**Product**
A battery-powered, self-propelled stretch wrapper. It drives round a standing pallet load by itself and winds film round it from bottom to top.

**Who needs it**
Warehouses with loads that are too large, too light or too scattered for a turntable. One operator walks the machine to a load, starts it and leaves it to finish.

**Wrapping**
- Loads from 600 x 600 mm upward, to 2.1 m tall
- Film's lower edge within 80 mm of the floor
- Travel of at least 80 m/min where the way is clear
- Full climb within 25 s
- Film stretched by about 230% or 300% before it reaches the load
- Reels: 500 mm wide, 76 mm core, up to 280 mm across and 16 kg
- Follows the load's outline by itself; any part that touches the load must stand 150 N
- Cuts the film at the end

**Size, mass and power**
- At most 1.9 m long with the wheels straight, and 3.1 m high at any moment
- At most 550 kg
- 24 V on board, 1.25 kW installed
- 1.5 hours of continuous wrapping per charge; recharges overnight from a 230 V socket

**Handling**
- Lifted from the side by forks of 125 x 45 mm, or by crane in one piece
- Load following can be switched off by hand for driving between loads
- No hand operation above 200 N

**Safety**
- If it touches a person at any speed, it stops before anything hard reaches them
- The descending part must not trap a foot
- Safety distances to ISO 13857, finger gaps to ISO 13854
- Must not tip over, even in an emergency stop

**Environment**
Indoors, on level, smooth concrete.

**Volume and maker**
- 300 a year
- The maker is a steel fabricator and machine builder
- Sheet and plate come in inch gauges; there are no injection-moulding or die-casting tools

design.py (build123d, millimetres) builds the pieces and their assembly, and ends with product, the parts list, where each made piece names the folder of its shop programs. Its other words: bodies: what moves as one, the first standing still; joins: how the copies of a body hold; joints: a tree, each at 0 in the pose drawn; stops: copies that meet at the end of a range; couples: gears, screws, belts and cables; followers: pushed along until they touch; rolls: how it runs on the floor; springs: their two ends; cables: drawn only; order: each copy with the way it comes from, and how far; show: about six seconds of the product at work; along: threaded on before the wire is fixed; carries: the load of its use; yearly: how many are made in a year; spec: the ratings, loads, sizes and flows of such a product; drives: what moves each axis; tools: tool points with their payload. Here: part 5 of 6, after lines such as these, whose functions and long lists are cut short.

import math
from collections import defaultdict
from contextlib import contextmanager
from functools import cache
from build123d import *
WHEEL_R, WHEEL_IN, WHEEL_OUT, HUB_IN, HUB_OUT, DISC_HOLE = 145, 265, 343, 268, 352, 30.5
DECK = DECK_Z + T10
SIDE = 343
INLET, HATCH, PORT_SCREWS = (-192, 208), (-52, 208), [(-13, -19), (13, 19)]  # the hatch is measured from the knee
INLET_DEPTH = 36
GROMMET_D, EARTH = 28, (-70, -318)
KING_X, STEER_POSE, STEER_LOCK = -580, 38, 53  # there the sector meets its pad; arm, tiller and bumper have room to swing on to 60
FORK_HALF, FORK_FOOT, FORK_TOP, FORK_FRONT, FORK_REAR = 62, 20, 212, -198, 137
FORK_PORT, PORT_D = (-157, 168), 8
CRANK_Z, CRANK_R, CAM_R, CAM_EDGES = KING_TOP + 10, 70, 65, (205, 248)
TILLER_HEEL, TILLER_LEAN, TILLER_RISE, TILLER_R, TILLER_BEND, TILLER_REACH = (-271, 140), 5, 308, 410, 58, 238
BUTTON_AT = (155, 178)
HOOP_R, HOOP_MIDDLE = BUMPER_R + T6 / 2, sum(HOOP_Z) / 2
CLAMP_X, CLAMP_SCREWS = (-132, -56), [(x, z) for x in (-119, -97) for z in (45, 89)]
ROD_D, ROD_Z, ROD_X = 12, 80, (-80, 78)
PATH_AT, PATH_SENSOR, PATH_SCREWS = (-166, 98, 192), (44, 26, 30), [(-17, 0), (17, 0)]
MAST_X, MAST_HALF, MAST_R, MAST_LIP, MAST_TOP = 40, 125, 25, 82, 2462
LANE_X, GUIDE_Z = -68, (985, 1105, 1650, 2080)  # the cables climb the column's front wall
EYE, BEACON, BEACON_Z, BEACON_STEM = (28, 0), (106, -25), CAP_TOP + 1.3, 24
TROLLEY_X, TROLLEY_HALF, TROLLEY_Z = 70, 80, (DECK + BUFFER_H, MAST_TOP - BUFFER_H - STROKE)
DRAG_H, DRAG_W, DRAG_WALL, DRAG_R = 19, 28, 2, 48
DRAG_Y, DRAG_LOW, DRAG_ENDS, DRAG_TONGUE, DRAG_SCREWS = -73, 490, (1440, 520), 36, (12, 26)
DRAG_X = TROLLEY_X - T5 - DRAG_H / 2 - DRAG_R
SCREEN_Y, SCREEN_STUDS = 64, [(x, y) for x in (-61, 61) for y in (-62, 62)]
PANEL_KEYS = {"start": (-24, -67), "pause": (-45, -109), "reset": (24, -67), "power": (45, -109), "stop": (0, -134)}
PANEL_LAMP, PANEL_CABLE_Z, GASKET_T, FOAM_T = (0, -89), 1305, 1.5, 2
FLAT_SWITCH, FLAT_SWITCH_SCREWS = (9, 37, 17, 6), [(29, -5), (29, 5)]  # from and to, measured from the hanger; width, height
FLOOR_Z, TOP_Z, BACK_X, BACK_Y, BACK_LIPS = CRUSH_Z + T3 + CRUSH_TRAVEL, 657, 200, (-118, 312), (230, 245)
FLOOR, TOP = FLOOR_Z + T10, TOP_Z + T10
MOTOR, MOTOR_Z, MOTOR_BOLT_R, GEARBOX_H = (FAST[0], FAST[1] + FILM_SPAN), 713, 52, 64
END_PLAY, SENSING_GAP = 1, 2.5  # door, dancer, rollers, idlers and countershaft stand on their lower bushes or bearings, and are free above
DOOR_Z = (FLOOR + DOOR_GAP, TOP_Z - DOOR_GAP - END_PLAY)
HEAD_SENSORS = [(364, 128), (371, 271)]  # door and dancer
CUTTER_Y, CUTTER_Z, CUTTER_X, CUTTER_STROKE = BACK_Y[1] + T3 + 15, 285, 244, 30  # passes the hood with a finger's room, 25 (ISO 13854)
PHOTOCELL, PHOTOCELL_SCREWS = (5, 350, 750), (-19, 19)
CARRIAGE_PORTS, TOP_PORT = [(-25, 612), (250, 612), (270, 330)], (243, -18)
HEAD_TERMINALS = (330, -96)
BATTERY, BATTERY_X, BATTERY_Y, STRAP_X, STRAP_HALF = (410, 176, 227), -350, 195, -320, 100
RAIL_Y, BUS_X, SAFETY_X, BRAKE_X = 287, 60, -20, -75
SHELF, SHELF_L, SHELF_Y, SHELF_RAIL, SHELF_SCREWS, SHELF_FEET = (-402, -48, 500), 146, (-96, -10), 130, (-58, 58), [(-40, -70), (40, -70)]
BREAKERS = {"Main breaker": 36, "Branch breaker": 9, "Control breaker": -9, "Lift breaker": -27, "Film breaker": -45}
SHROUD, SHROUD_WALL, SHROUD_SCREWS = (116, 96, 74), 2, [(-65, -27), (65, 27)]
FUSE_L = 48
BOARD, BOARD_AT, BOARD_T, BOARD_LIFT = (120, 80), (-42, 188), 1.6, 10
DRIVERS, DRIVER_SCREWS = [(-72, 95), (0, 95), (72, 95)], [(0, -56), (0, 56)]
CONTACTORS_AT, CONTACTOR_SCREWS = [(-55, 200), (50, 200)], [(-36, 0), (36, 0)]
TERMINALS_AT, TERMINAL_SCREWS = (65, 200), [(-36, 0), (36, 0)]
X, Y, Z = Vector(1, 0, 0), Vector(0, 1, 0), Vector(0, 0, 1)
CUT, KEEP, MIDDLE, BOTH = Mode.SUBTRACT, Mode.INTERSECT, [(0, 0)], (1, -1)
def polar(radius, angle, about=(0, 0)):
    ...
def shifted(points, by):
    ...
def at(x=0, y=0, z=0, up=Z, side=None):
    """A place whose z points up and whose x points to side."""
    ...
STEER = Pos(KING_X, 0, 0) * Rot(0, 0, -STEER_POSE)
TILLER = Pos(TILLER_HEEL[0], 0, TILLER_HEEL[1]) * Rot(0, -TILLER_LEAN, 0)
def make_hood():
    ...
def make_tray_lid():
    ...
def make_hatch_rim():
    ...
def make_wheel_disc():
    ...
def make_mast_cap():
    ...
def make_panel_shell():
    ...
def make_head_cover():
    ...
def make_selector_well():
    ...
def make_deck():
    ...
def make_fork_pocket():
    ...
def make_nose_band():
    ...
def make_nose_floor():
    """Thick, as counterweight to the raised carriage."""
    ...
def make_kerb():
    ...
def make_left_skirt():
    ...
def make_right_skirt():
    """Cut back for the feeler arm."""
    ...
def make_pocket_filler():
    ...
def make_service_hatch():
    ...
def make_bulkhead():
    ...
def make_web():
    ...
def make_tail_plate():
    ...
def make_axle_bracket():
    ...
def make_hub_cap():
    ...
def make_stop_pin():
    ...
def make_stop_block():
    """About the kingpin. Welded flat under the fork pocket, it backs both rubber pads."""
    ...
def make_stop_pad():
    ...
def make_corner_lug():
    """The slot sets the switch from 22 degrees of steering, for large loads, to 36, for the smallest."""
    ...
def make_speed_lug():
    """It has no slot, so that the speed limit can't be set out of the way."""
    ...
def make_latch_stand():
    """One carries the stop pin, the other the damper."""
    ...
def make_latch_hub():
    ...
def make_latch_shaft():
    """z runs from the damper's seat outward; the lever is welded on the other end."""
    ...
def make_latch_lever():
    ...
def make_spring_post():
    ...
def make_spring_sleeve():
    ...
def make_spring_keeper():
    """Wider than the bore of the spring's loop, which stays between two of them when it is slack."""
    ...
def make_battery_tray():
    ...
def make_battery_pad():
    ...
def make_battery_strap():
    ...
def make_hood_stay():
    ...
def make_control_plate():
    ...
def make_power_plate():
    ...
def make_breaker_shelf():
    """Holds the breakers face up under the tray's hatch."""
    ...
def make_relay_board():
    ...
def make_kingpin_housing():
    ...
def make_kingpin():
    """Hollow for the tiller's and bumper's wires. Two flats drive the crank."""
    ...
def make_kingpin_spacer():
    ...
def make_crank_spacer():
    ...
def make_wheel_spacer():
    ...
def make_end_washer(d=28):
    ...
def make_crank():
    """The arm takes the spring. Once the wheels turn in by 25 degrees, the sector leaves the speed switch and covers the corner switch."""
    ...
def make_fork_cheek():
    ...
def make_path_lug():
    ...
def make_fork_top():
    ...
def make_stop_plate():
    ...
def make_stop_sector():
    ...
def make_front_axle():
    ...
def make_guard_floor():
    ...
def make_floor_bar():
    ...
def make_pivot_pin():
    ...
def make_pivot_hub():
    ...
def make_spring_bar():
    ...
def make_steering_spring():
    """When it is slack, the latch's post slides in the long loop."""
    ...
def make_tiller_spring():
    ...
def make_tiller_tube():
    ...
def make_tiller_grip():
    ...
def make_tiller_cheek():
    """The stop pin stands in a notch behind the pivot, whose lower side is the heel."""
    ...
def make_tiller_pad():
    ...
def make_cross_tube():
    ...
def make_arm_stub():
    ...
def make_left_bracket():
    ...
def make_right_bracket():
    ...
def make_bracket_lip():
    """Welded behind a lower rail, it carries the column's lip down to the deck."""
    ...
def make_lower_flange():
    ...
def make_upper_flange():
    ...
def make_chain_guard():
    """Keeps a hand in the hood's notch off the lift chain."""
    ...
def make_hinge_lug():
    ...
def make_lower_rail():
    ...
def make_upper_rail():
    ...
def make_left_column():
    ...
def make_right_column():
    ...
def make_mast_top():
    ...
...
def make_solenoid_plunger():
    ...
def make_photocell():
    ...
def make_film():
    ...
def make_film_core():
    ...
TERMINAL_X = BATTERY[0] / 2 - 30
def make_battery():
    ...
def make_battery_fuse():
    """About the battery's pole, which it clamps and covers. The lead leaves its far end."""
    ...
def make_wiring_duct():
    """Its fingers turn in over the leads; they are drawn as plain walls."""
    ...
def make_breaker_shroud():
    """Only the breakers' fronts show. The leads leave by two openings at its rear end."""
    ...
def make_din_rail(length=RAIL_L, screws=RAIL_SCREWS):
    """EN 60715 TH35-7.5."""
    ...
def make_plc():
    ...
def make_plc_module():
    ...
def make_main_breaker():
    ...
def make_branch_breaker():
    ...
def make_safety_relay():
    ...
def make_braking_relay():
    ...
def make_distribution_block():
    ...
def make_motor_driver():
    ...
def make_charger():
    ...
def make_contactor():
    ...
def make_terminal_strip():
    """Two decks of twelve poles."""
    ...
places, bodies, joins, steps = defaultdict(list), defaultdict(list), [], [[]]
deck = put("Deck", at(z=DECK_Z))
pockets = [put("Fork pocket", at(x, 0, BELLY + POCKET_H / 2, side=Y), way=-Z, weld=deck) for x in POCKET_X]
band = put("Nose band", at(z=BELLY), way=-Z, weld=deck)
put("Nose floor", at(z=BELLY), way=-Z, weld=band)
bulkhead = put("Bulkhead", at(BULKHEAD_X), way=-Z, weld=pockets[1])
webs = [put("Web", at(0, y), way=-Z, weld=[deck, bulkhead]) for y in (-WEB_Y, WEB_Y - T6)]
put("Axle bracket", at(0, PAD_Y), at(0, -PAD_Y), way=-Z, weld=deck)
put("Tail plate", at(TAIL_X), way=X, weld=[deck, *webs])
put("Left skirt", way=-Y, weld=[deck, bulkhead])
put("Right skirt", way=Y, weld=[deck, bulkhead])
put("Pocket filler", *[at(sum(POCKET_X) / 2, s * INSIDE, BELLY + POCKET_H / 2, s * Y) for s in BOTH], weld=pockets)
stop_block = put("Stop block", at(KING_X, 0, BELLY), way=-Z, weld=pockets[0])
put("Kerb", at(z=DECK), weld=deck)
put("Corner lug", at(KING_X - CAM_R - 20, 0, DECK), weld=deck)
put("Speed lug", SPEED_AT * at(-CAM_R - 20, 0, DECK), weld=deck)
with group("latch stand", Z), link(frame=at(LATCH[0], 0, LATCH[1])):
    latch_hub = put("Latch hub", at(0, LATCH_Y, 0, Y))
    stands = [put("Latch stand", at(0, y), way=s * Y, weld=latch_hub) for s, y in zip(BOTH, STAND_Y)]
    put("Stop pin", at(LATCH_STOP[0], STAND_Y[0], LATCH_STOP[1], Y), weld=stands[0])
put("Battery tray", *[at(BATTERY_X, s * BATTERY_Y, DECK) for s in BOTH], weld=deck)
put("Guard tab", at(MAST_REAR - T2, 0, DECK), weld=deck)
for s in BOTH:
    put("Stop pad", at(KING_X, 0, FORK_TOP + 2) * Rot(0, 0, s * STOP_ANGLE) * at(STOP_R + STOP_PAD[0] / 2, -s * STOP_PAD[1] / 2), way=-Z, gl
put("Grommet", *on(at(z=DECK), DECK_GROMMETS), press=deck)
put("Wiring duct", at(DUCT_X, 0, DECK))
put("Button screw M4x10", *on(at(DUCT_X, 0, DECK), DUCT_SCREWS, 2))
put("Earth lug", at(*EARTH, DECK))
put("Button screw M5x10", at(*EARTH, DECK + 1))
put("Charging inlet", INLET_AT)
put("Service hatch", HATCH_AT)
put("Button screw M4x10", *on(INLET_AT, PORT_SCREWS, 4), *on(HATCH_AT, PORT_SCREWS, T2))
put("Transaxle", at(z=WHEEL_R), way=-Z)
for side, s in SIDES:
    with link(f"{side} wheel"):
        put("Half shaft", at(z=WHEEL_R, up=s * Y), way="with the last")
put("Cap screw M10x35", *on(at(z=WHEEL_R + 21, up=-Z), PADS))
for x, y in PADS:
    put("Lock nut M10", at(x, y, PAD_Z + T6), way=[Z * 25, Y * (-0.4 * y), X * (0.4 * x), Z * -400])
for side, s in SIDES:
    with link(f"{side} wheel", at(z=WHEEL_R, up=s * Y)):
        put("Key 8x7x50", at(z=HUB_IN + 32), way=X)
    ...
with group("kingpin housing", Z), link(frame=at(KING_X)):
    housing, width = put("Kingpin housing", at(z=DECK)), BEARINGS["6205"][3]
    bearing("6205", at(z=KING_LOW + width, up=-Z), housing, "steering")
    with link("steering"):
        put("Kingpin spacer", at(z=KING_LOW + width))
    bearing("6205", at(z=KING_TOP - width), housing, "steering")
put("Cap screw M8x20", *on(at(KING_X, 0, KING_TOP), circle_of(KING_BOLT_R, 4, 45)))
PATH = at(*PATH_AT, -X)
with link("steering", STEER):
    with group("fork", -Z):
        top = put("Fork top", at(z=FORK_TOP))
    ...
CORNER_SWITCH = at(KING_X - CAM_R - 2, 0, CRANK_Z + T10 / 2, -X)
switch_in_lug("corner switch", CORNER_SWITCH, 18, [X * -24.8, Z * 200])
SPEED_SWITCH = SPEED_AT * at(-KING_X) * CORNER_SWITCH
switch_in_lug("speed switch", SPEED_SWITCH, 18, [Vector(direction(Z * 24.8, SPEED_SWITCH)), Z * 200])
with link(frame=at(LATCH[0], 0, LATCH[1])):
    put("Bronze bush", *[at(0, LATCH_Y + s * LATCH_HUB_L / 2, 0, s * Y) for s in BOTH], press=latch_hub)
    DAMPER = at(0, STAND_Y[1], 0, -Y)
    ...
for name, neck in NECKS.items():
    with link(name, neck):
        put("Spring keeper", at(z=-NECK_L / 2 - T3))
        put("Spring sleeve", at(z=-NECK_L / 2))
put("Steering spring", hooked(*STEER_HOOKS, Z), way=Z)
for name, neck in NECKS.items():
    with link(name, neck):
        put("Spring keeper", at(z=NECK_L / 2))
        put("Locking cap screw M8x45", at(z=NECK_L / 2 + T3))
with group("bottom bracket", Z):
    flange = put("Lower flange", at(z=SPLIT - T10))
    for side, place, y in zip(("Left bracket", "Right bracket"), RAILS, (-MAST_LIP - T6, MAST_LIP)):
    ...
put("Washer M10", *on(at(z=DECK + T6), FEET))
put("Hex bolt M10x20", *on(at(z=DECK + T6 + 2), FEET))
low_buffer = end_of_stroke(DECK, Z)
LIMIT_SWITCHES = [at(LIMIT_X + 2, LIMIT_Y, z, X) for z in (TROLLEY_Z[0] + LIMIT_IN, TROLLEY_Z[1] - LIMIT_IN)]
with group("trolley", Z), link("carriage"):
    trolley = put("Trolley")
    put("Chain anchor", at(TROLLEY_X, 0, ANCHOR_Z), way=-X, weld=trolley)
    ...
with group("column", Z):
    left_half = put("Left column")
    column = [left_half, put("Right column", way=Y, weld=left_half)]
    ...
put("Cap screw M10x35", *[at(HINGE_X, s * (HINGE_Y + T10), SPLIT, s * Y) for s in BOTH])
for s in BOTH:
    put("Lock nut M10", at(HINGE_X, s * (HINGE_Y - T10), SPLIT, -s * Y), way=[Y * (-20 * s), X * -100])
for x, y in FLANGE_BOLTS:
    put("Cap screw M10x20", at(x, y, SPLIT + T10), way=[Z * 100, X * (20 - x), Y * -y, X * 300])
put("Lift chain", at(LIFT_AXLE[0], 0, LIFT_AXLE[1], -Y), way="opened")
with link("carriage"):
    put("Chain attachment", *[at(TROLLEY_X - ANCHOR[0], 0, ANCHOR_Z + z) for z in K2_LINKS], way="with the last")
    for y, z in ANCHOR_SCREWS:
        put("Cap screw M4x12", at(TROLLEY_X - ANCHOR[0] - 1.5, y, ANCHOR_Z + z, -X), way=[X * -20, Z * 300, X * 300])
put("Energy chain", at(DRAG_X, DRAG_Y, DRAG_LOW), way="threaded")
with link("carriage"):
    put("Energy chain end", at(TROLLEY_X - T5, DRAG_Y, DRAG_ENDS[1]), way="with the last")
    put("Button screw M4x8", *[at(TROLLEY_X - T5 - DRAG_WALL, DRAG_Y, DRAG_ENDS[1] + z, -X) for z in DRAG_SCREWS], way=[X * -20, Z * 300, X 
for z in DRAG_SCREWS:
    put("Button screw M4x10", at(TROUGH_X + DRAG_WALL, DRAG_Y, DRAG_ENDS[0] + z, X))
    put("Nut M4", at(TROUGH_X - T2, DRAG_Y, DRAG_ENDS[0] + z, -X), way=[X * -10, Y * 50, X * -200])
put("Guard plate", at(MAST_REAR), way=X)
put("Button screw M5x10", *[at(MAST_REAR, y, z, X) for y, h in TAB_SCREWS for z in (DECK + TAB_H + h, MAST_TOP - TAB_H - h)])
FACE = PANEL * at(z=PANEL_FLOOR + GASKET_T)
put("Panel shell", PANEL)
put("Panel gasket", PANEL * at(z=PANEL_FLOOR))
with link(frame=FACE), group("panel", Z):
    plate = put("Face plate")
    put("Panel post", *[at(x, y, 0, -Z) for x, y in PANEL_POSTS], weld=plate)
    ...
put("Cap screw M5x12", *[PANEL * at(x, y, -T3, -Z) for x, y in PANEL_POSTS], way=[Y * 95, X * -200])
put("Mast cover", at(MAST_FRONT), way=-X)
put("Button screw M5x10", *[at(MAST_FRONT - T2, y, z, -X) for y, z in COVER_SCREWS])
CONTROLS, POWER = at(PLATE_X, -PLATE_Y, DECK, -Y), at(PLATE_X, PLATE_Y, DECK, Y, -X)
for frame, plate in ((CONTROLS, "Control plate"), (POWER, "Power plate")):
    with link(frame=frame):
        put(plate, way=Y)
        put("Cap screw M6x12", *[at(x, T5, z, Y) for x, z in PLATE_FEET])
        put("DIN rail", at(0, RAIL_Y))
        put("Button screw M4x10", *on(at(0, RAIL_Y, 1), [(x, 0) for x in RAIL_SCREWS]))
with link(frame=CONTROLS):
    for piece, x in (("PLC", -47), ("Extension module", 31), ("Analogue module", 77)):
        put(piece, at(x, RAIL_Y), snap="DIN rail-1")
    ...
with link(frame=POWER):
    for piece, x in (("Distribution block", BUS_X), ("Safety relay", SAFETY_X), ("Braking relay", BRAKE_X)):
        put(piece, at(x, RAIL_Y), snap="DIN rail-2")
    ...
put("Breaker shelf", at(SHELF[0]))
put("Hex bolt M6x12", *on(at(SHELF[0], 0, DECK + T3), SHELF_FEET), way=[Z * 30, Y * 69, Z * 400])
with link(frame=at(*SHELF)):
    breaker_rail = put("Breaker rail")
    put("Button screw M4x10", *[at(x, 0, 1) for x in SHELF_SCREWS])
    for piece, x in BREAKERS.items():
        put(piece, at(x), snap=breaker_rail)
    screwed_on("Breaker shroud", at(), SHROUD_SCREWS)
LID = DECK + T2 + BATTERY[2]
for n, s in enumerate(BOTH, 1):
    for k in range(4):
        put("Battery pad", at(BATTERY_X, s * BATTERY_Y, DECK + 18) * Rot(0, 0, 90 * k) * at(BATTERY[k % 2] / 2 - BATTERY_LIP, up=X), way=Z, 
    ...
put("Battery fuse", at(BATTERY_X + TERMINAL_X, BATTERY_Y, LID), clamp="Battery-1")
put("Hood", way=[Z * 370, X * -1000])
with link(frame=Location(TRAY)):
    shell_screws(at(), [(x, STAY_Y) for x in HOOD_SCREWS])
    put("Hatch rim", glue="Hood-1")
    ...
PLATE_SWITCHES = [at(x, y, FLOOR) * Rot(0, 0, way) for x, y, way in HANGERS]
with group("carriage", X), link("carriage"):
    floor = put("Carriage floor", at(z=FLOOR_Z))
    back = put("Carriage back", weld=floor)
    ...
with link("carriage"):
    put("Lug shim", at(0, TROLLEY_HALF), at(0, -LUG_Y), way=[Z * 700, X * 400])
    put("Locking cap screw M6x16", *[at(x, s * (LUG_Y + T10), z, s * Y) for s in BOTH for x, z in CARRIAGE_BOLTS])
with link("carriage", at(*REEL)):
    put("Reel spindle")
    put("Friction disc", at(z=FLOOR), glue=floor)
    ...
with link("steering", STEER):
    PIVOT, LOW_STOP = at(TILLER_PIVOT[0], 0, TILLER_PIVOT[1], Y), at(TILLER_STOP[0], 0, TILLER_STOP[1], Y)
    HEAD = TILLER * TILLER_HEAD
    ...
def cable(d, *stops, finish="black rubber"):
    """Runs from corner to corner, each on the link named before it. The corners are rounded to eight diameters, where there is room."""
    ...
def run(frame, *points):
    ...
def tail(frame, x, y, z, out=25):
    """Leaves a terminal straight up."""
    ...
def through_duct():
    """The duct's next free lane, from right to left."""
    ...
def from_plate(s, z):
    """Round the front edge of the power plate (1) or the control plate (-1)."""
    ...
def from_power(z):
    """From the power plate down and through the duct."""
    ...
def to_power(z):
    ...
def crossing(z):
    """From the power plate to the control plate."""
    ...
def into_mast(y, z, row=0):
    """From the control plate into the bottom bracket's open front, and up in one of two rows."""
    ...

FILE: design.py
def to_panel(y, x, z):
    """Up the column, behind the trough, and out through the grommet, x and z off its middle."""
    level = PANEL_CABLE_Z + z
    return [(LANE_X - 3.5, y, level - 70), (LANE_X, -102, level), (MAST_X + x - 25, -100, level), (MAST_X + x, -104, level), (MAST_X + x, -135, level)]


def to_carriage(k):
    """One of the four cables up the column, through the energy chain, over the trolley and into the head."""
    lane, out, y, z = -20 - 8 * k, 3.5 * (-1) ** k, DRAG_Y + (4 if k < 2 else -4), 594 + 6.5 * k
    r, port, hole = DRAG_R + out, polar(6.5, 90 * k - 135, CARRIAGE_PORTS[0]), polar(7.5, 60 * k + 180, TOP_PORT)
    return [*into_mast(lane, 585 + 7 * k, 1), (LANE_X + 3.5, lane, 1560), (DRAG_X - r, y, 1560), (DRAG_X - r, y, DRAG_ENDS[0]),
            "carriage", (DRAG_X - r, y, DRAG_LOW - r), (DRAG_X + r, y, DRAG_LOW - r), (DRAG_X + r, y, TROLLEY_Z[1] + 18 - out), (115, -66, TROLLEY_Z[1] + 18 - out),
            (140, -68, z), (172, -68, z), (BACK_X - 8, *port), (BACK_X + 16, *port), (*hole, 630), (*hole, TOP + 25)]


# Where each breaker's leads lie under the shroud: off its middle, and above the shelf
SHROUD_LANES = {("Main breaker", 9): (30, 57), ("Main breaker", -9): (39, 57), ("Lift breaker", 0): (28.5, 66), ("Film breaker", 0): (35, 66),
                ("Branch breaker", 0): (41, 66), ("Control breaker", 0): (41, 66)}


def from_breaker(name, pole, side):
    """From a breaker's terminal out of the shroud, away from the latch over the damper, and round the left stay."""
    x, (off, z), rear = BREAKERS[name] + pole, SHROUD_LANES[name, pole], SHROUD[0] / 2
    y, level = side * (off - 24) - 52, SHELF[2] + z + 8
    return [*run(at(*SHELF), (x, 33 * side, 52), (x + 8, off * side, z), (rear + 8, off * side, z)), (-295, y, level), (-116, y, level), (-114, -165, level - 45)]


def from_kingpin(x, y, z):
    """Up the kingpin, then between the batteries, under the breakers, to the control plate."""
    return [*run(STEER, (x, y, FORK_TOP - 12), (x, y, 300), (x, y, CRANK_Z + 55)), "chassis", (KING_X + 22, -14, z), (-500, -72, z),
            (-240, -76, z), (-160, -80, z + 100), (-122, -100, z + 110), (-122, -250, z + 110), (-90, -298, z + 110)]


def into_head(k):
    """Up through the carriage's top plate to its terminal strip."""
    x, y = polar(8.5, 40 + 33 * k, TOP_PORT) if k < 4 else TOP_PORT
    return [(BACK_X + 14, y + 14, 595), (x, y, 630), (x, y, TOP + 25), (x + 14, -75, TOP + 48), *tail(at(*HEAD_TERMINALS, TOP), 5 * k - 12.5, 6, 20, 20)[::-1]]

def on_floor(first, *way, last=None):
    """From a crush plate switch along the carriage's floor, to the next."""
    lead = lambda n: run(PLATE_SWITCHES[n], (FLAT_SWITCH[1], 0, 2), (FLAT_SWITCH[1] + 12, 0, 2))
    return ["carriage", *lead(first), *[(x, y, FLOOR + 2) for x, y in way], *(lead(last)[::-1] if last is not None else [])]


def from_head(k):
    return tail(at(*HEAD_TERMINALS, TOP), 6 * k, -6, 20, 18)


BUS, SAFETY, STRIP = POWER * at(BUS_X, RAIL_Y), POWER * at(SAFETY_X, RAIL_Y), CONTROLS * at(*TERMINALS_AT)
CONTACTORS = [POWER * at(*place) for place in CONTACTORS_AT]
RELAYS, LIFT_BRAKE = CONTROLS * at(*BOARD_AT, BOARD_LIFT), POWER * at(BRAKE_X, RAIL_Y)
FILM_DRIVER, LIFT_DRIVER, WHEEL_DRIVER = (POWER * at(*place) for place in DRIVERS)
# The relay board's terminal blocks, in its own coordinates
BOARD_TERMINALS = {"supply": (-43.5, 30), "PLC": (-19, 30), "beacon": (36, 30), "safe": (-43.5, -30), "cutter": (36, -30)}
POST_Z, POST_X, RED_WIRE, GREY_WIRE = LID + 8, BATTERY_X + TERMINAL_X + 10, "red plastic", "grey plastic"


def board_tail(name, out=30):
    return tail(RELAYS, *BOARD_TERMINALS[name], BOARD_T + 2.5, out)


# Supply: two 12 V 130 Ah batteries in series give 24 V. The fused 230 V inlet feeds the 24 V 20 A charger, which feeds them
#   through the 25 A breaker. The inlet's earth has its own screw in the deck. Heat leaves the hood by its open hem and the mast's notch.
# Power rail, 24 V, 60 A rated and 130 A for the seconds of a start, 16 mm2: plus leaves the battery by a 100 A fuse on its pole. Both poles pass
#   the 63 A main breaker, which is the isolator, and plus passes two 150 A contactors in series, to the 160 A distribution block and three like drivers.
#   Wheel driver, 70 A peak: traction motor (500 W, 26 A) and, through the safety relay, its brake (1 A). Lift driver, 20 A breaker, 27 A peak: lift motor (340 W, 18 A).
#   Film driver, 16 A breaker, 33 A peak: film motor (280 W, 15 A), by two unbroken 4 mm2 cores (41 A) in the energy chain.
# Control rail, 24 V 6 A: control breaker, power knob, then relay board (fused 3 A), safety relay, path sensor, PLC and modules, and touchscreen.
#   Stop circuit: both channels of the safety relay pass emergency stop, door switch, the crush plate's four switches and the bumper's contact strip,
#   all of them dry contacts. It has four outputs of two contacts in series: one for each contactor, one for the three drivers' enable inputs, the
#   braking relay and the cutter, and one in the brake's lead, so that the brake falls in even while the rolling motor feeds its driver.
#   When the braking relay drops, it switches the lift motor from its driver to a resistor, so that the carriage doesn't coast.
#   It closes only on the reset button, and only if both mirror contacts show the contactors open. It is fed through the charger's
#   inhibit contact, so nothing drives while the mains lead is in. The relay board switches beacon and cutter solenoid for the PLC.
#   Speed: the wheel driver is set to 80 m/min at most. It brakes to 60, whatever the PLC asks, unless both of its speed-limit inputs are high. The path sensor holds one,
#   and the speed switch at the kingpin the other. If the feeler loses the load at full speed, the turn peaks at 0.29 g at most; with the carriage up, a wheel lifts at 0.35.
# Cables with several cores are drawn as one, and their crimped ends are left out
CABLES = [
    cable(8, *[(x, s * y, POST_Z + rise) for s in BOTH for x, y, rise in ((BATTERY_X - TERMINAL_X, BATTERY_Y - 10, 0), (-530, 105, 0), (-590, 50, -10))[::s]]),
    cable(8, *tail(at(BATTERY_X + TERMINAL_X, BATTERY_Y, POST_Z, X), 0, 0, FUSE_L), *through_duct(), *from_breaker("Main breaker", 9, -1)[::-1], finish=RED_WIRE),
    cable(8, (POST_X, -BATTERY_Y, POST_Z), (-112, -BATTERY_Y - 10, POST_Z), *from_breaker("Main breaker", -9, -1)[-2::-1]),
    cable(8, *from_breaker("Main breaker", 9, 1), *to_power(566), (40, 305, 530), *tail(CONTACTORS[0], -15, 0, 76, 24)[::-1], finish=RED_WIRE),
    cable(8, *tail(CONTACTORS[0], 15, 0, 76, 26), *tail(CONTACTORS[1], -15, 0, 76, 26)[::-1], finish=RED_WIRE),
    cable(8, *tail(CONTACTORS[1], 15, 0, 76, 26), *tail(BUS, 4.5, -33, 52, 50)[::-1], finish=RED_WIRE),
    cable(8, *from_breaker("Main breaker", -9, 1), *to_power(575), *tail(BUS, 22.5, 33, 52, 40)[::-1]),
    cable(7, *tail(BUS, 22.5, -33, 52, 45), *run(WHEEL_DRIVER, (14, 66, 92)), *tail(WHEEL_DRIVER, 10, 44, 28, 22)[::-1], finish=RED_WIRE),
    *[cable(7, *tail(BUS, x, 33, 52, 48), *run(driver, (22, 130, 116), (22, 62, 100)), *tail(driver, 22, 44, 28, 25)[::-1]) for x, driver in ((-22.5, FILM_DRIVER), (-13.5, LIFT_DRIVER), (13.5, WHEEL_DRIVER))],
    *[lead for name, x, driver, z in (("Lift breaker", -13.5, LIFT_DRIVER, 582), ("Film breaker", -22.5, FILM_DRIVER, 588)) for lead in (
        cable(5, *from_breaker(name, 0, 1), *to_power(z), *tail(BUS, x, -33, 52, 42)[::-1], finish=RED_WIRE),
        cable(5, *from_breaker(name, 0, -1), *to_power(z - 66), *run(driver, (10, 60, 92)), *tail(driver, 10, 44, 28, 22)[::-1], finish=RED_WIRE))],
    cable(9, *tail(WHEEL_DRIVER, 0, -44, 28, 12), (-88, 262, 366), (-118, 230, 345), (-118, 225, 300), (-118, 222, 270), (-128, 170, 225), (-128, 165, WHEEL_R + 42)),
    cable(4, *tail(WHEEL_DRIVER, 0, 44, 28, 82), *tail(SAFETY, 27, -37, 52, 62)[::-1]),
    cable(4, *tail(SAFETY, 27, 37, 52, 40), *from_plate(1, 556)[:2], (-108, 222, 340), (-112, 219, 300), (-112, 219, 270), (-128, 225, 210), (-128, 225, WHEEL_R + 32)),
    cable(8, *tail(LIFT_DRIVER, 0, -44, 28, 34), *run(POWER, (-112, 62, 62), (-112, 215, 96)), *tail(LIFT_BRAKE, -9, -33, 52, 44)[::-1]),
    cable(8, *tail(LIFT_BRAKE, 9, -33, 52, 74), *run(POWER, (-36, 110, 126)), (-80, 275, 400), (-103, 235, 420), (-100, 135, 425), (-92, 106, 456), (-80, 94, 462)),
    *[cable(5, *run(at(*SHELF), (plus, 33 * side, 52), (plus - 8, 28 * side, 57), (BREAKERS[name] + 8, 28 * side, 57), (BREAKERS[name], 33 * side, 52)), finish=RED_WIRE)
      for name, side in (("Branch breaker", -1), ("Control breaker", 1)) for plus in [BREAKERS["Main breaker"] + 9]],
    cable(3, *from_breaker("Control breaker", 0, -1), *from_plate(-1, 524)[::-1], (40, -292, 520), *tail(STRIP, -6, -6, 20, 40)[::-1], finish=RED_WIRE),
    cable(3, *tail(BUS, 4.5, 33, 52, 55), *crossing(540), (40, -288, 512), *tail(STRIP, 6, 6, 20, 36)[::-1]),
    cable(4, *tail(STRIP, 6, -6, 20, 40), *board_tail("supply", 46)[::-1]),
    # Safety relay: contactors' coils and mirror contacts, the board, the carriage's channels, the charger's inhibit contact, the drivers' enable inputs and the braking relay's coil
    *[cable(4, *tail(place, 0, 16, 62, 22), *tail(SAFETY, x, -37, 52, 32)[::-1]) for place, x in zip(CONTACTORS, (-18, 18))],
    cable(4, *tail(SAFETY, -9, -37, 52, 62), *crossing(532), (-75, -280, 490), *board_tail("safe")[::-1]),
    cable(4, *tail(SAFETY, 0, -37, 52, 66), *crossing(527), (50, -290, 505), *tail(STRIP, 22.5, -15, 20, 36)[::-1]),
    cable(4, *tail(SAFETY, 9, -37, 52, 70), *from_power(448), (-108, -215, 432), (-92, -232, 425), (-75, -232, 425)),
    *[cable(3, *tail(SAFETY, -9, -37, 52, 60), *tail(driver, -25, 44, 28, 80)[::-1], finish=GREY_WIRE) for driver in (FILM_DRIVER, LIFT_DRIVER, WHEEL_DRIVER)],
    cable(4, *tail(SAFETY, -9, 37, 52, 30), *tail(LIFT_BRAKE, 9, 33, 52, 30)[::-1], finish=GREY_WIRE),
    # The wheel driver's two speed limits, the relay board's signals, the three drivers' speeds, and the PLC's inputs
    cable(4, *tail(WHEEL_DRIVER, -7, 44, 28, 34), *crossing(470), (40, -280, 496), *tail(STRIP, 17.5, -6, 20, 34)[::-1], finish=GREY_WIRE),
    cable(4, *board_tail("PLC", 50), *run(CONTROLS, (-64, 234, 84)), *tail(CONTROLS, -61, RAIL_Y - 37, 52, 14)[::-1], finish=GREY_WIRE),
    *[cable(4, *tail(driver, -15, 44, 28, 30), *crossing(z), (60, -295, z + 50), *tail(CONTROLS, x, RAIL_Y - 37, 52)[::-1], finish=GREY_WIRE)
      for driver, z, x in ((FILM_DRIVER, 486, 68), (LIFT_DRIVER, 481, 77), (WHEEL_DRIVER, 476, 86))],
    cable(6, *tail(STRIP, -18, 6, 20, 42), *run(CONTROLS, (40, 228, 90)), *tail(CONTROLS, 31, RAIL_Y - 37, 52, 12)[::-1], finish=GREY_WIRE),
    # Mains inlet to charger, charger to the batteries by its breaker, earth to the deck
    cable(7, (INLET[0], INLET_DEPTH - SIDE, INLET[1]), (INLET[0], -283, INLET[1]), (-150, -283, 218), (-128, -288, 250), (-118, -290, 290), (-116, -290, 330), (-105, -250, 378), (-92, -225, 390), (-75, -222, 390)),
    cable(4, (-75, -222, 410), (-92, -222, 413), (-132, -215, 460), (-135, -205, 530), (-150, -198, POST_Z), (POST_X, -BATTERY_Y - 2, POST_Z)),
    cable(4, (-75, -210, 400), (-90, -210, 402), (-110, -180, 420), *from_breaker("Branch breaker", 0, 1)[::-1], finish=RED_WIRE),
    cable(3.5, (INLET[0], INLET_DEPTH - SIDE, INLET[1] + 4), (INLET[0], -292, INLET[1] + 4), (-155, -292, 224), (-130, -296, 255), (-118, -297, 290), (-118, -297, 325), (-100, -312, 325), (EARTH[0] - 10, EARTH[1], DECK + 2), finish="#8fbf2a plastic"),
    # Panel, emergency stop and beacon
    cable(7, *tail(STRIP, 0, 6, 20, 45), (30, -305, 560), *into_mast(-30, 570), *to_panel(-30, -4, 0), *run(FACE, (0, -22, -20), (0, SCREEN_Y - 69, -18)), finish=GREY_WIRE),
    *[cable(4, *tail(SAFETY, x, 37, 52, 45), *from_power(z), (-103, -175, z - 45), *into_mast(lane, z - 45)[2:], *to_panel(lane, *hole), *run(FACE, (PANEL_KEYS[key][0] + 4, -50, -57), (*PANEL_KEYS[key], -60), (*PANEL_KEYS[key], -42)))
      for key, x, z, lane, hole in (("stop", 18, 600, -37, (5, -4)), ("reset", 9, 595, -52, (0, -8)))],
    *[cable(2.5, *run(FACE, (x + 3 * s, y, z), (x + 3 * s, y + 2, z - 7), (lane, y + 14, -54), (lane, -12, -50), (lane, 4, -42), (lane, 6, -34)), finish=GREY_WIRE)
      for x, y, z in [(*PANEL_KEYS[key], -42) for key in ("start", "pause", "reset")] for s in BOTH for lane in [0.8 * x + 5 * s]],
    cable(4, *tail(STRIP, 12, 6, 20, 40), (40, -300, 552), *into_mast(-47, 562), *to_panel(-47, 4, 5), *run(FACE, (0, -62, -36), (*PANEL_LAMP, -36), (*PANEL_LAMP, -23))),
    cable(4, *tail(STRIP, -6, 6, 20, 50), (25, -298, 548), *into_mast(-42, 545), *to_panel(-42, -2, 7), *run(FACE, (36, -80, -57), (*PANEL_KEYS["power"], -57), (*PANEL_KEYS["power"], -42))),
    cable(4, *board_tail("beacon", 55), *into_mast(-23, 578), (LANE_X - 3.5, -23, 2330), (-30, -100, 2440), (20, -100, 2458), (70, -60, 2458), (95, -45, 2420), (*BEACON, 2420), (*BEACON, BEACON_Z - BEACON_STEM)),
    # Corner and speed switch, path sensor, tiller buttons and both ends of the bumper's contact strip
    cable(4, *tail(CORNER_SWITCH, 0, 0, 48, 6), (-708, -20, 335), (-670, -70, 350), (-560, -80, 350), (-460, -76, 380), (-235, -76, 380), (-155, -76, 480), (-122, -96, 490), (-122, -250, 490), (-90, -300, 490), (50, -285, 490), *tail(STRIP, 0, -6, 20)[::-1]),
    cable(4, *tail(SPEED_SWITCH, 0, 0, 48, 16), (-670, -92, 362), (-560, -85, 356), (-460, -81, 380), (-235, -81, 380), (-155, -81, 474), (-122, -96, 484), (-122, -250, 484), (-90, -300, 484), (50, -285, 484), *tail(STRIP, 2.5, -15, 20)[::-1]),
    cable(4, "steering", *run(STEER * PATH, (0, PATH_SENSOR[1] / 2, 15), (0, 32, 15)), *run(STEER, *[(FORK_PORT[0], y, FORK_PORT[1]) for y in (90, 25)], (0, 14, 160), (3, 0, 185)),
          *from_kingpin(3.1, 0, 385), (50, -296, 495), *tail(STRIP, 17.5, -15, 20)[::-1]),
    cable(4, "tiller", *run(STEER * HEAD, (7, 0, BUTTON_AT[1]), (-4, 0, BUTTON_AT[1] - 8), (-4, 0, 130), (0, 0, 0)), *run(STEER * TILLER, *[(TILLER_R - x, 0, TILLER_RISE + z) for x, z in (polar(TILLER_R, a) for a in range(50, -1, -10))], (0, 0, -36)),
          *run(STEER, (-228, 0, 98)), "steering", *run(STEER, (-190, 0, 98), (-175, 0, 40), (-135, 0, 40), (-120, 0, 140), (-50, 0, 150), (-8, 0, 180)), *from_kingpin(-3.1, 0, 390), (50, -292, 500), *tail(STRIP, 12, -6, 20)[::-1]),
    cable(2.5, "tiller", *run(STEER * HEAD, (7, 3, BUTTON_AT[0]), (-8, 6, BUTTON_AT[0]), (-8, 6, BUTTON_AT[1]), (7, 3, BUTTON_AT[1]))),
    *[cable(4, "steering", *run(STEER, (CLAMP_X[0], s * 307, HOOP_MIDDLE), (-50, s * 307, HOOP_MIDDLE), (-15, s * 298, HOOP_MIDDLE), (14, s * 298, HOOP_MIDDLE), (16, s * 265, HOOP_MIDDLE),
                                *[(x, s * y, ROD_Z) for x, y in ((50, 215), (120, 190), (150, 160), (142, 142), (130, 130), (128, 100), (145, 62))],
                                (120, s * 25, 88), (50, s * 4, 150), (6, s * 4.5, 180)),
            *from_kingpin(0, s * 3.1, 397 + 2.5 * s)[:-2], (-120, -170, 500), *to_power(500 + 2.5 * s), *tail(SAFETY, 4.5 * s - 4.5, 37, 52, 55)[::-1]) for s in BOTH],
    # To the carriage: the film motor's two cores and two control cables
    cable(4, *board_tail("cutter", 25), *run(CONTROLS, (30, 165, 52)), *tail(STRIP, -12, -6, 20, 12)[::-1]),
    *[cable(6, *tail(FILM_DRIVER, 8 * k, -44, 28), (50, 290, 380 + 7 * k), *from_power(430 + 7 * k), (-103, -185, 585 + 7 * k), *to_carriage(k)[2:],
            (232 + 7 * k, -10, 790), (232 + 7 * k, 140, 830), (275 + 7 * k, 185, 850), (MOTOR[0] - 12 + 8 * k, MOTOR[1] - 42, 850), finish=colour) for k, colour in enumerate((RED_WIRE, "black rubber"))],
    *[cable(6, *tail(STRIP, 10 * k - 2.5, 6, 20, 50), (60, -305, 561 + 7 * k), *to_carriage(k), (245, -95, TOP + 55), *tail(at(*HEAD_TERMINALS, TOP), 10 * k - 47.5, -15, 20, 30)[::-1], finish=GREY_WIRE) for k in (2, 3)],
    *[cable(4, "carriage", *tail(place, 0, 0, 48, 14), (120, -60, z - 8), (138, -68, z), (172, -68, z), (BACK_X - 8, *port), (BACK_X + 16, *port), *into_head(n)[1:])
      for n, (z, place) in enumerate(zip((582, 587), LIMIT_SWITCHES)) for port in shifted(CARRIAGE_PORTS[:1], (0, 9 * n - 9))],
    *[cable(4, "carriage", *from_head(k), (400, -70, 725), (418, -20, 735 + k), (418, 135, 735 + k), (x + 22, y, 735), *tail(at(x, y, DOOR_Z[1] + SENSING_GAP), 0, 0, 48, 22)[::-1]) for k, (x, y) in zip((0, 4), HEAD_SENSORS)],
    cable(4, "carriage", (CUTTER_X - 50, CUTTER_Y, CUTTER_Z + 15), (CUTTER_X - 50, CUTTER_Y - 5, CUTTER_Z + 35), (186, 295, 330), (BACK_X - 14, *CARRIAGE_PORTS[2]), (BACK_X + 10, *CARRIAGE_PORTS[2]), (216, 245, 350), (214, 60, 570), *into_head(2)),
    cable(3, *on_floor(2, (250, -122), (235, -100), (209, -95), (208, 40), last=0)),
    cable(3, *on_floor(3, (255, 325), (252, 305), (208, 305), (208, 185), last=1)),
    cable(3, *on_floor(1, (212, 160), (212, 60), last=0)),
    cable(3, *on_floor(0), (210, 45, 80), (210, 45, 570), *into_head(4)),
    cable(4, "photocell arm", *tail(at(*PHOTOCELL), 6, 0, 48, 15), (30, 346, 850), (65, 342, 880), (140, 338, 830), (182, 336, 730), (186, 336, 660),
          "carriage", (150, 336, 610), (150, 318, 600), (178, 275, 600), (BACK_X - 14, *CARRIAGE_PORTS[1]), (BACK_X + 12, *CARRIAGE_PORTS[1]), (218, 225, 605), (216, 30, 600), *into_head(3), finish=RED_WIRE),
]


def copies(piece, shape):
    return [place * shape for place in places[piece]]


if __name__ == "__main__":
    assembly = Compound(children=[
        *copies("Deck", make_deck()),  # Deck
        *copies("Fork pocket", make_fork_pocket()),  # Fork pocket
        *copies("Nose band", make_nose_band()),  # Nose band
        *copies("Nose floor", make_nose_floor()),  # Nose floor
        *copies("Bulkhead", make_bulkhead()),  # Bulkhead
        *copies("Web", make_web()),  # Web
        *copies("Axle bracket", make_axle_bracket()),  # Axle bracket
        *copies("Tail plate", make_tail_plate()),  # Tail plate
        *copies("Left skirt", make_left_skirt()),  # Left skirt
        *copies("Right skirt", make_right_skirt()),  # Right skirt
        *copies("Pocket filler", make_pocket_filler()),  # Pocket filler
        *copies("Stop block", make_stop_block()),  # Stop block
        *copies("Stop pad", make_stop_pad()),  # Stop pad
        *copies("Stop pin", make_stop_pin()),  # Stop pin
        *copies("Kerb", make_kerb()),  # Kerb
        *copies("Corner lug", make_corner_lug()),  # Corner lug
        *copies("Speed lug", make_speed_lug()),  # Speed lug
        *copies("Latch stand", make_latch_stand()),  # Latch stand
        *copies("Latch hub", make_latch_hub()),  # Latch hub
        *copies("Battery tray", make_battery_tray()),  # Battery tray
        *copies("Guard tab", make_guard_tab()),  # Guard tab
        *copies("Grommet", make_grommet()),  # Grommet
        *copies("Wiring duct", make_wiring_duct()),  # Wiring duct
        *copies("Earth lug", make_earth_lug()),  # Earth lug
        *copies("Button screw M5x10", make_button_screw(5, 10)),  # Button screw M5x10
        *copies("Charging inlet", make_charging_inlet()),  # Charging inlet
        *copies("Service hatch", make_service_hatch()),  # Service hatch
        *copies("Button screw M4x10", make_button_screw(4, 10)),  # Button screw M4x10
        *copies("Transaxle", make_transaxle()),  # Transaxle
        *copies("Half shaft", make_half_shaft()),  # Half shaft
        *copies("Cap screw M10x35", make_cap_screw(10, 35)),  # Cap screw M10x35
        *copies("Lock nut M10", make_lock_nut(10)),  # Lock nut M10
        *copies("Key 8x7x50", make_key(25, 50)),  # Key 8x7x50
        *copies("Rear wheel", make_rear_wheel()),  # Rear wheel
        *copies("Wheel disc", make_wheel_disc()),  # Wheel disc
        *copies("Disc washer", make_disc_washer()),  # Disc washer
        *copies("Hub cap", make_hub_cap()),  # Hub cap
        *copies("Locking button screw M8x20", make_button_screw(8, 20)),  # Locking button screw M8x20
        *copies("Kingpin housing", make_kingpin_housing()),  # Kingpin housing
        *copies("Bearing 6205 outer", make_outer_ring("6205")),  # Bearing 6205 outer
        *copies("Bearing 6205 inner", make_inner_ring("6205")),  # Bearing 6205 inner
        *copies("Kingpin spacer", make_kingpin_spacer()),  # Kingpin spacer
        *copies("Cap screw M8x20", make_cap_screw(8, 20)),  # Cap screw M8x20
        *copies("Fork top", make_fork_top()),  # Fork top
        *copies("Kingpin", make_kingpin()),  # Kingpin
        *copies("Stop sector", make_stop_sector()),  # Stop sector
        *copies("Fork cheek", make_fork_cheek()),  # Fork cheek
        *copies("Stop plate", make_stop_plate()),  # Stop plate
        *copies("Front axle", make_front_axle()),  # Front axle
        *copies("Spring bar", make_spring_bar()),  # Spring bar
        *copies("Cross tube", make_cross_tube()),  # Cross tube
        *copies("Arm stub", make_arm_stub()),  # Arm stub
        *copies("Path lug", make_path_lug()),  # Path lug
        *copies("Small grommet", make_small_grommet()),  # Small grommet
        *copies("Path sensor", make_path_sensor()),  # Path sensor
        *copies("Floor bar", make_floor_bar()),  # Floor bar
        *copies("Front wheel", make_front_wheel()),  # Front wheel
        *copies("Bearing 6204 outer", make_outer_ring("6204")),  # Bearing 6204 outer
        *copies("Bearing 6204 inner", make_inner_ring("6204")),  # Bearing 6204 inner
        *copies("Wheel spacer", make_wheel_spacer()),  # Wheel spacer
        *copies("End washer", make_end_washer()),  # End washer
        *copies("Locking cap screw M8x16", make_cap_screw(8, 16)),  # Locking cap screw M8x16
        *copies("Buffer", make_buffer()),  # Buffer
        *copies("Crank spacer", make_crank_spacer()),  # Crank spacer
        *copies("Crank", make_crank()),  # Crank
        *copies("Spring post", make_spring_post()),  # Spring post
        *copies("Washer M20", make_washer(20)),  # Washer M20
        *copies("Lock nut M20", make_lock_nut(20)),  # Lock nut M20
        *copies("Thin nut M12x1", make_thin_nut(12)),  # Thin nut M12x1
        *copies("Proximity switch", make_proximity_switch()),  # Proximity switch
        *copies("Pivot hub", make_pivot_hub()),  # Pivot hub
        *copies("Latch lever", make_latch_lever()),  # Latch lever
        *copies("Latch shaft", make_latch_shaft()),  # Latch shaft
        *copies("Latch grip", make_latch_grip()),  # Latch grip
        *copies("Damper case", make_damper_case()),  # Damper case
        *copies("Damper rotor", make_damper_rotor()),  # Damper rotor
        *copies("Wide washer M5", make_wide_washer(5)),  # Wide washer M5
        *copies("Locking cap screw M5x12", make_cap_screw(5, 12)),  # Locking cap screw M5x12
        *copies("Bronze bush", make_bronze_bush()),  # Bronze bush
        *copies("Pivot pin", make_pivot_pin()),  # Pivot pin

        *copies("Spring keeper", make_spring_keeper()),  # Spring keeper
        *copies("Spring sleeve", make_spring_sleeve()),  # Spring sleeve
        *copies("Steering spring", make_steering_spring()),  # Steering spring
        *copies("Locking cap screw M8x45", make_cap_screw(8, 45)),  # Locking cap screw M8x45
        *copies("Lower flange", make_lower_flange()),  # Lower flange
        *copies("Left bracket", make_left_bracket()),  # Left bracket
        *copies("Lower rail", make_lower_rail()),  # Lower rail
        *copies("Bracket lip", make_bracket_lip()),  # Bracket lip
        *copies("Right bracket", make_right_bracket()),  # Right bracket
        *copies("Hinge lug", make_hinge_lug()),  # Hinge lug
        *copies("Chain guard", make_chain_guard()),  # Chain guard
        *copies("Dowel 8x20", make_dowel(8, 20)),  # Dowel 8x20
        *copies("Lift gearmotor", make_lift_gearmotor()),  # Lift gearmotor
        *copies("Lift shaft", make_lift_shaft()),  # Lift shaft
        *copies("Key 6x6x22", make_key(20, 22)),  # Key 6x6x22
        *copies("Lift sprocket", make_lift_sprocket()),  # Lift sprocket
        *copies("Cap screw M8x16", make_cap_screw(8, 16)),  # Cap screw M8x16
        *copies("Washer M10", make_washer(10)),  # Washer M10
        *copies("Hex bolt M10x20", make_hex_bolt(10, 20)),  # Hex bolt M10x20
        *copies("Sensing plate", make_sensing_plate()),  # Sensing plate
        *copies("Cap screw M5x12", make_cap_screw(5, 12)),  # Cap screw M5x12
        *copies("Trolley", make_trolley()),  # Trolley
        *copies("Chain anchor", make_chain_anchor()),  # Chain anchor
        *copies("Cable tab", make_cable_tab()),  # Cable tab
        *copies("Shim", make_shim()),  # Shim
        *copies("Slider", make_slider()),  # Slider
        *copies("Washer M6", make_washer(6)),  # Washer M6
        *copies("Cap screw M6x25", make_cap_screw(6, 25)),  # Cap screw M6x25
        *copies("Left column", make_left_column()),  # Left column
        *copies("Right column", make_right_column()),  # Right column
        *copies("Upper rail", make_upper_rail()),  # Upper rail
        *copies("Cable guide", make_cable_guide()),  # Cable guide
        *copies("Clinch nut M5", make_clinch_nut(5)),  # Clinch nut M5
        *copies("Upper flange", make_upper_flange()),  # Upper flange
        *copies("Chain trough", make_chain_trough()),  # Chain trough
        *copies("Mast top", make_mast_top()),  # Mast top
        *copies("Mast cap", make_mast_cap()),  # Mast cap
        *copies("Lifting eye", make_lifting_eye()),  # Lifting eye
        *copies("Thin nut M12", make_thin_nut(12)),  # Thin nut M12
        *copies("Beacon gasket", make_beacon_gasket()),  # Beacon gasket
        *copies("Beacon", make_beacon()),  # Beacon
        *copies("Thin nut M16x1.5", make_thin_nut(16)),  # Thin nut M16x1.5
        *copies("Chain adjuster", make_stud(8, 130)),  # Chain adjuster
        *copies("Nut M8", make_nut(8)),  # Nut M8
        *copies("Idler sprocket", make_idler_sprocket()),  # Idler sprocket
        *copies("Bearing 6203 outer", make_outer_ring("6203")),  # Bearing 6203 outer
        *copies("Bearing 6203 inner", make_inner_ring("6203")),  # Bearing 6203 inner
        *copies("Idler axle", make_idler_axle()),  # Idler axle
        *copies("Sprocket spacer", make_sprocket_spacer()),  # Sprocket spacer
        *copies("Adjuster block", make_adjuster_block()),  # Adjuster block
        *copies("Cap screw M10x20", make_cap_screw(10, 20)),  # Cap screw M10x20
        *copies("Lift chain", make_lift_chain()),  # Lift chain
        *copies("Chain attachment", make_chain_attachment()),  # Chain attachment
        *copies("Cap screw M4x12", make_cap_screw(4, 12)),  # Cap screw M4x12
        *copies("Energy chain", make_energy_chain()),  # Energy chain
        *copies("Energy chain end", make_energy_chain_end()),  # Energy chain end
        *copies("Guard plate", make_guard_plate()),  # Guard plate
        *copies("Panel shell", make_panel_shell()),  # Panel shell
        *copies("Panel gasket", make_panel_gasket()),  # Panel gasket
        *copies("Face plate", make_face_plate()),  # Face plate
        *copies("Panel post", make_panel_post()),  # Panel post
        *copies("Touchscreen", make_touchscreen()),  # Touchscreen
        *copies("Screen glass", make_screen_glass()),  # Screen glass
        *copies("Nut M4", make_nut(4)),  # Nut M4
        *copies("Push button", make_push_button()),  # Push button
        *copies("Reset button", make_push_button()),  # Reset button
        *copies("Power knob", make_power_knob()),  # Power knob
        *copies("Stop legend", make_stop_legend()),  # Stop legend
        *copies("Emergency stop", make_emergency_stop()),  # Emergency stop
        *copies("Pilot lamp", make_pilot_lamp()),  # Pilot lamp
        *copies("Ring nut", make_ring_nut()),  # Ring nut
        *copies("Mast cover", make_mast_cover()),  # Mast cover
        *copies("Control plate", make_control_plate()),  # Control plate
        *copies("Cap screw M6x12", make_cap_screw(6, 12)),  # Cap screw M6x12
        *copies("DIN rail", make_din_rail()),  # DIN rail
        *copies("Power plate", make_power_plate()),  # Power plate
        *copies("PLC", make_plc()),  # PLC
        *copies("Extension module", make_plc_module()),  # Extension module
        *copies("Analogue module", make_plc_module()),  # Analogue module
        *copies("Charger", make_charger()),  # Charger
        *copies("Terminal strip", make_terminal_strip()),  # Terminal strip
        *copies("Board spacer", make_board_spacer()),  # Board spacer
        *copies("Relay board", make_relay_board()),  # Relay board
        *copies("Cap screw M3x6", make_cap_screw(3, 6)),  # Cap screw M3x6
        *copies("Main breaker", make_main_breaker()),  # Main breaker
        *copies("Branch breaker", make_branch_breaker()),  # Branch breaker
        *copies("Control breaker", make_branch_breaker()),  # Control breaker
        *copies("Lift breaker", make_branch_breaker()),  # Lift breaker
        *copies("Film breaker", make_branch_breaker()),  # Film breaker
        *copies("Breaker shelf", make_breaker_shelf()),  # Breaker shelf
        *copies("Hex bolt M6x12", make_hex_bolt(6, 12)),  # Hex bolt M6x12
        *copies("Breaker rail", make_din_rail(SHELF_RAIL, SHELF_SCREWS)),  # Breaker rail
        *copies("Breaker shroud", make_breaker_shroud()),  # Breaker shroud
        *copies("Safety relay", make_safety_relay()),  # Safety relay
        *copies("Braking relay", make_braking_relay()),  # Braking relay
        *copies("Contactor", make_contactor()),  # Contactor
        *copies("Distribution block", make_distribution_block()),  # Distribution block
        *copies("Motor driver", make_motor_driver()),  # Motor driver
        *copies("Battery pad", make_battery_pad()),  # Battery pad
        *copies("Battery", make_battery()),  # Battery
        *copies("Battery fuse", make_battery_fuse()),  # Battery fuse
        *copies("Battery stud", make_stud(8, 260)),  # Battery stud
        *copies("Battery strap", make_battery_strap()),  # Battery strap
        *copies("Lock nut M8", make_lock_nut(8)),  # Lock nut M8
        *copies("Hood stay", make_hood_stay()),  # Hood stay
        *copies("Hex bolt M6x16", make_hex_bolt(6, 16)),  # Hex bolt M6x16
        *copies("Hood", make_hood()),  # Hood
        *copies("Wide washer M6", make_wide_washer()),  # Wide washer M6
        *copies("Button screw M6x12", make_button_screw(6, 12)),  # Button screw M6x12
        *copies("Hatch rim", make_hatch_rim()),  # Hatch rim
        *copies("Tray lid", make_tray_lid()),  # Tray lid
        *copies("Lid leaf", make_lid_leaf()),  # Lid leaf
        *copies("Fixed leaf", make_fixed_leaf()),  # Fixed leaf
        *copies("Lid knob", make_lid_knob()),  # Lid knob
        *copies("Carriage floor", make_carriage_floor()),  # Carriage floor
        *copies("Carriage back", make_carriage_back()),  # Carriage back
        *copies("Ledge", make_ledge()),  # Ledge
        *copies("Carriage lug", make_carriage_lug()),  # Carriage lug
        *copies("Spindle boss", make_spindle_boss()),  # Spindle boss
        *copies("Roller stub", make_roller_stub()),  # Roller stub
        *copies("Polymer bush", make_polymer_bush()),  # Polymer bush
        *copies("Plate switch", make_plate_switch()),  # Plate switch
        *copies("Cap screw M3x10", make_cap_screw(3, 10)),  # Cap screw M3x10
        *copies("Plate hanger", make_plate_hanger()),  # Plate hanger
        *copies("Crush plate", make_crush_plate()),  # Crush plate
        *copies("Locking button screw M5x10", make_button_screw(5, 10)),  # Locking button screw M5x10
        *copies("Roller core", make_roller_core()),  # Roller core
        *copies("Roller sleeve", make_roller_sleeve()),  # Roller sleeve
        *copies("Roller head", make_roller_head()),  # Roller head
        *copies("Roller foot", make_roller_foot()),  # Roller foot
        *copies("Selector shaft", make_selector_shaft()),  # Selector shaft
        *copies("Spring pin", make_spring_pin()),  # Spring pin
        *copies("Bearing 6003 outer", make_outer_ring("6003")),  # Bearing 6003 outer
        *copies("Bearing 6003 inner", make_inner_ring("6003")),  # Bearing 6003 inner
        *copies("Fast journal", make_fast_journal()),  # Fast journal
        *copies("Idler tube", make_idler_tube()),  # Idler tube
        *copies("Bearing 6001 outer", make_outer_ring("6001")),  # Bearing 6001 outer
        *copies("Bearing 6001 inner", make_inner_ring("6001")),  # Bearing 6001 inner
        *copies("Idler shaft", make_idler_shaft()),  # Idler shaft
        *copies("Idler spacer", make_idler_spacer()),  # Idler spacer
        *copies("Dancer arm", make_dancer_arm()),  # Dancer arm
        *copies("Thin nut M6", make_thin_nut(6)),  # Thin nut M6
        *copies("Dancer pivot", make_dancer_pivot()),  # Dancer pivot
        *copies("Cap screw M6x40", make_cap_screw(6, 40)),  # Cap screw M6x40
        *copies("Nut M6", make_nut(6)),  # Nut M6
        *copies("Door post", make_door_post()),  # Door post
        *copies("Cap screw M8x10", make_cap_screw(8, 10)),  # Cap screw M8x10
        *copies("Door", make_door()),  # Door
        *copies("Door side", make_door_side()),  # Door side
        *copies("Door baffle", make_door_baffle()),  # Door baffle
        *copies("Bolt pad", make_bolt_pad()),  # Bolt pad
        *copies("Door bush", make_door_bush()),  # Door bush
        *copies("Door bolt body", make_door_bolt_body()),  # Door bolt body
        *copies("Door bolt pin", make_door_bolt_pin()),  # Door bolt pin
        *copies("Carriage top", make_carriage_top()),  # Carriage top
        *copies("Cover tab", make_cover_tab()),  # Cover tab
        *copies("Roller housing", make_roller_housing()),  # Roller housing
        *copies("Dowel 3x16", make_dowel(3, 16)),  # Dowel 3x16
        *copies("Bearing 6005 outer", make_outer_ring("6005")),  # Bearing 6005 outer
        *copies("Bearing 6005 inner", make_inner_ring("6005")),  # Bearing 6005 inner
        *copies("Cap screw M5x20", make_cap_screw(5, 20)),  # Cap screw M5x20
        *copies("Pillar", make_pillar()),  # Pillar
        *copies("Flange screw M6x16", make_flange_screw()),  # Flange screw M6x16
        *copies("Dancer spring", make_dancer_spring()),  # Dancer spring
        *copies("Guard switch", make_proximity_switch()),  # Guard switch
        *copies("Dancer sensor", make_proximity_switch()),  # Dancer sensor
        *copies("Counter housing", make_counter_housing()),  # Counter housing
        *copies("Washer M5", make_washer(5)),  # Washer M5
        *copies("Cap screw M5x25", make_cap_screw(5, 25)),  # Cap screw M5x25
        *copies("Key 5x5x36", make_key(14, 36)),  # Key 5x5x36
        *copies("Film sprocket", make_film_sprocket()),  # Film sprocket
        *copies("Set screw M6x6", make_set_screw(6, 6)),  # Set screw M6x6
        *copies("Pinion", make_pinion()),  # Pinion
        *copies("Locking cap screw M6x14", make_cap_screw(6, 14)),  # Locking cap screw M6x14
        *copies("Countershaft", make_countershaft()),  # Countershaft
        *copies("Key 6x6x63", make_key(20, 63)),  # Key 6x6x63
        *copies("Reduction gear", make_reduction_gear()),  # Reduction gear
        *copies("Fixed gear 42", make_fixed_gear_42()),  # Fixed gear 42
        *copies("Key 6x6x50", make_key(20, 50)),  # Key 6x6x50
        *copies("Sliding gear 42", make_sliding_gear_42()),  # Sliding gear 42
        *copies("Sliding gear 38", make_sliding_gear_38()),  # Sliding gear 38
        *copies("Selector cup", make_selector_cup()),  # Selector cup
        *copies("Detent body", make_detent_body()),  # Detent body
        *copies("Detent ball", make_detent_ball()),  # Detent ball
        *copies("Pull knob", make_pull_knob()),  # Pull knob
        *copies("Fixed gear 46", make_fixed_gear_46()),  # Fixed gear 46
        *copies("Bridge", make_bridge()),  # Bridge
        *copies("Motor bracket", make_motor_bracket()),  # Motor bracket
        *copies("Film gearmotor", make_film_gearmotor()),  # Film gearmotor
        *copies("Film shaft", make_film_shaft()),  # Film shaft
        *copies("Key 5x5x18", make_key(14, 18)),  # Key 5x5x18
        *copies("Cap screw M6x70", make_cap_screw(6, 70)),  # Cap screw M6x70
        *copies("Film chain", make_film_chain()),  # Film chain
        *copies("Cutter bracket", make_cutter_bracket()),  # Cutter bracket
        *copies("Solenoid", make_solenoid()),  # Solenoid
        *copies("Solenoid plunger", make_solenoid_plunger()),  # Solenoid plunger
        *copies("Blade", make_blade()),  # Blade
        *copies("Locking cap screw M3x5", make_cap_screw(3, 5)),  # Locking cap screw M3x5
        *copies("Button screw M4x8", make_button_screw(4, 8)),  # Button screw M4x8
        *copies("Blade shield", make_blade_shield()),  # Blade shield
        *copies("Photocell arm", make_photocell_arm()),  # Photocell arm
        *copies("Photocell pin", make_photocell_pin()),  # Photocell pin
        *copies("Locking cap screw M5x25", make_cap_screw(5, 25)),  # Locking cap screw M5x25
        *copies("Photocell", make_photocell()),  # Photocell
        *copies("Cap screw M4x35", make_cap_screw(4, 35)),  # Cap screw M4x35
        *copies("Head cover", make_head_cover()),  # Head cover
        *copies("Selector well", make_selector_well()),  # Selector well
        *copies("Head plug", make_head_plug()),  # Head plug
        *copies("Lug shim", make_lug_shim()),  # Lug shim
        *copies("Locking cap screw M6x16", make_cap_screw(6, 16)),  # Locking cap screw M6x16
        *copies("Reel spindle", make_reel_spindle()),  # Reel spindle
        *copies("Friction disc", make_friction_disc()),  # Friction disc
        *copies("Lower core ring", make_lower_core_ring()),  # Lower core ring
        *copies("Core tube", make_core_tube()),  # Core tube
        *copies("Upper core ring", make_upper_core_ring()),  # Upper core ring
        *copies("Set collar", make_set_collar()),  # Set collar
        *copies("Film core", make_film_core()),  # Film core
        *copies("Film", make_film()),  # Film
        *copies("Tiller tube", make_tiller_tube()),  # Tiller tube
        *copies("Tiller grip", make_tiller_grip()),  # Tiller grip
        *copies("Tiller cheek", make_tiller_cheek()),  # Tiller cheek
        *copies("Tiller pad", make_tiller_pad()),  # Tiller pad
        *copies("Tiller button", make_tiller_button()),  # Tiller button
        *copies("Tiller plug", make_tiller_plug()),  # Tiller plug
        *copies("Heel plug", make_tiller_plug(8)),  # Heel plug
        *copies("Tiller spring", make_tiller_spring()),  # Tiller spring
        *copies("Guard floor", make_guard_floor()),  # Guard floor
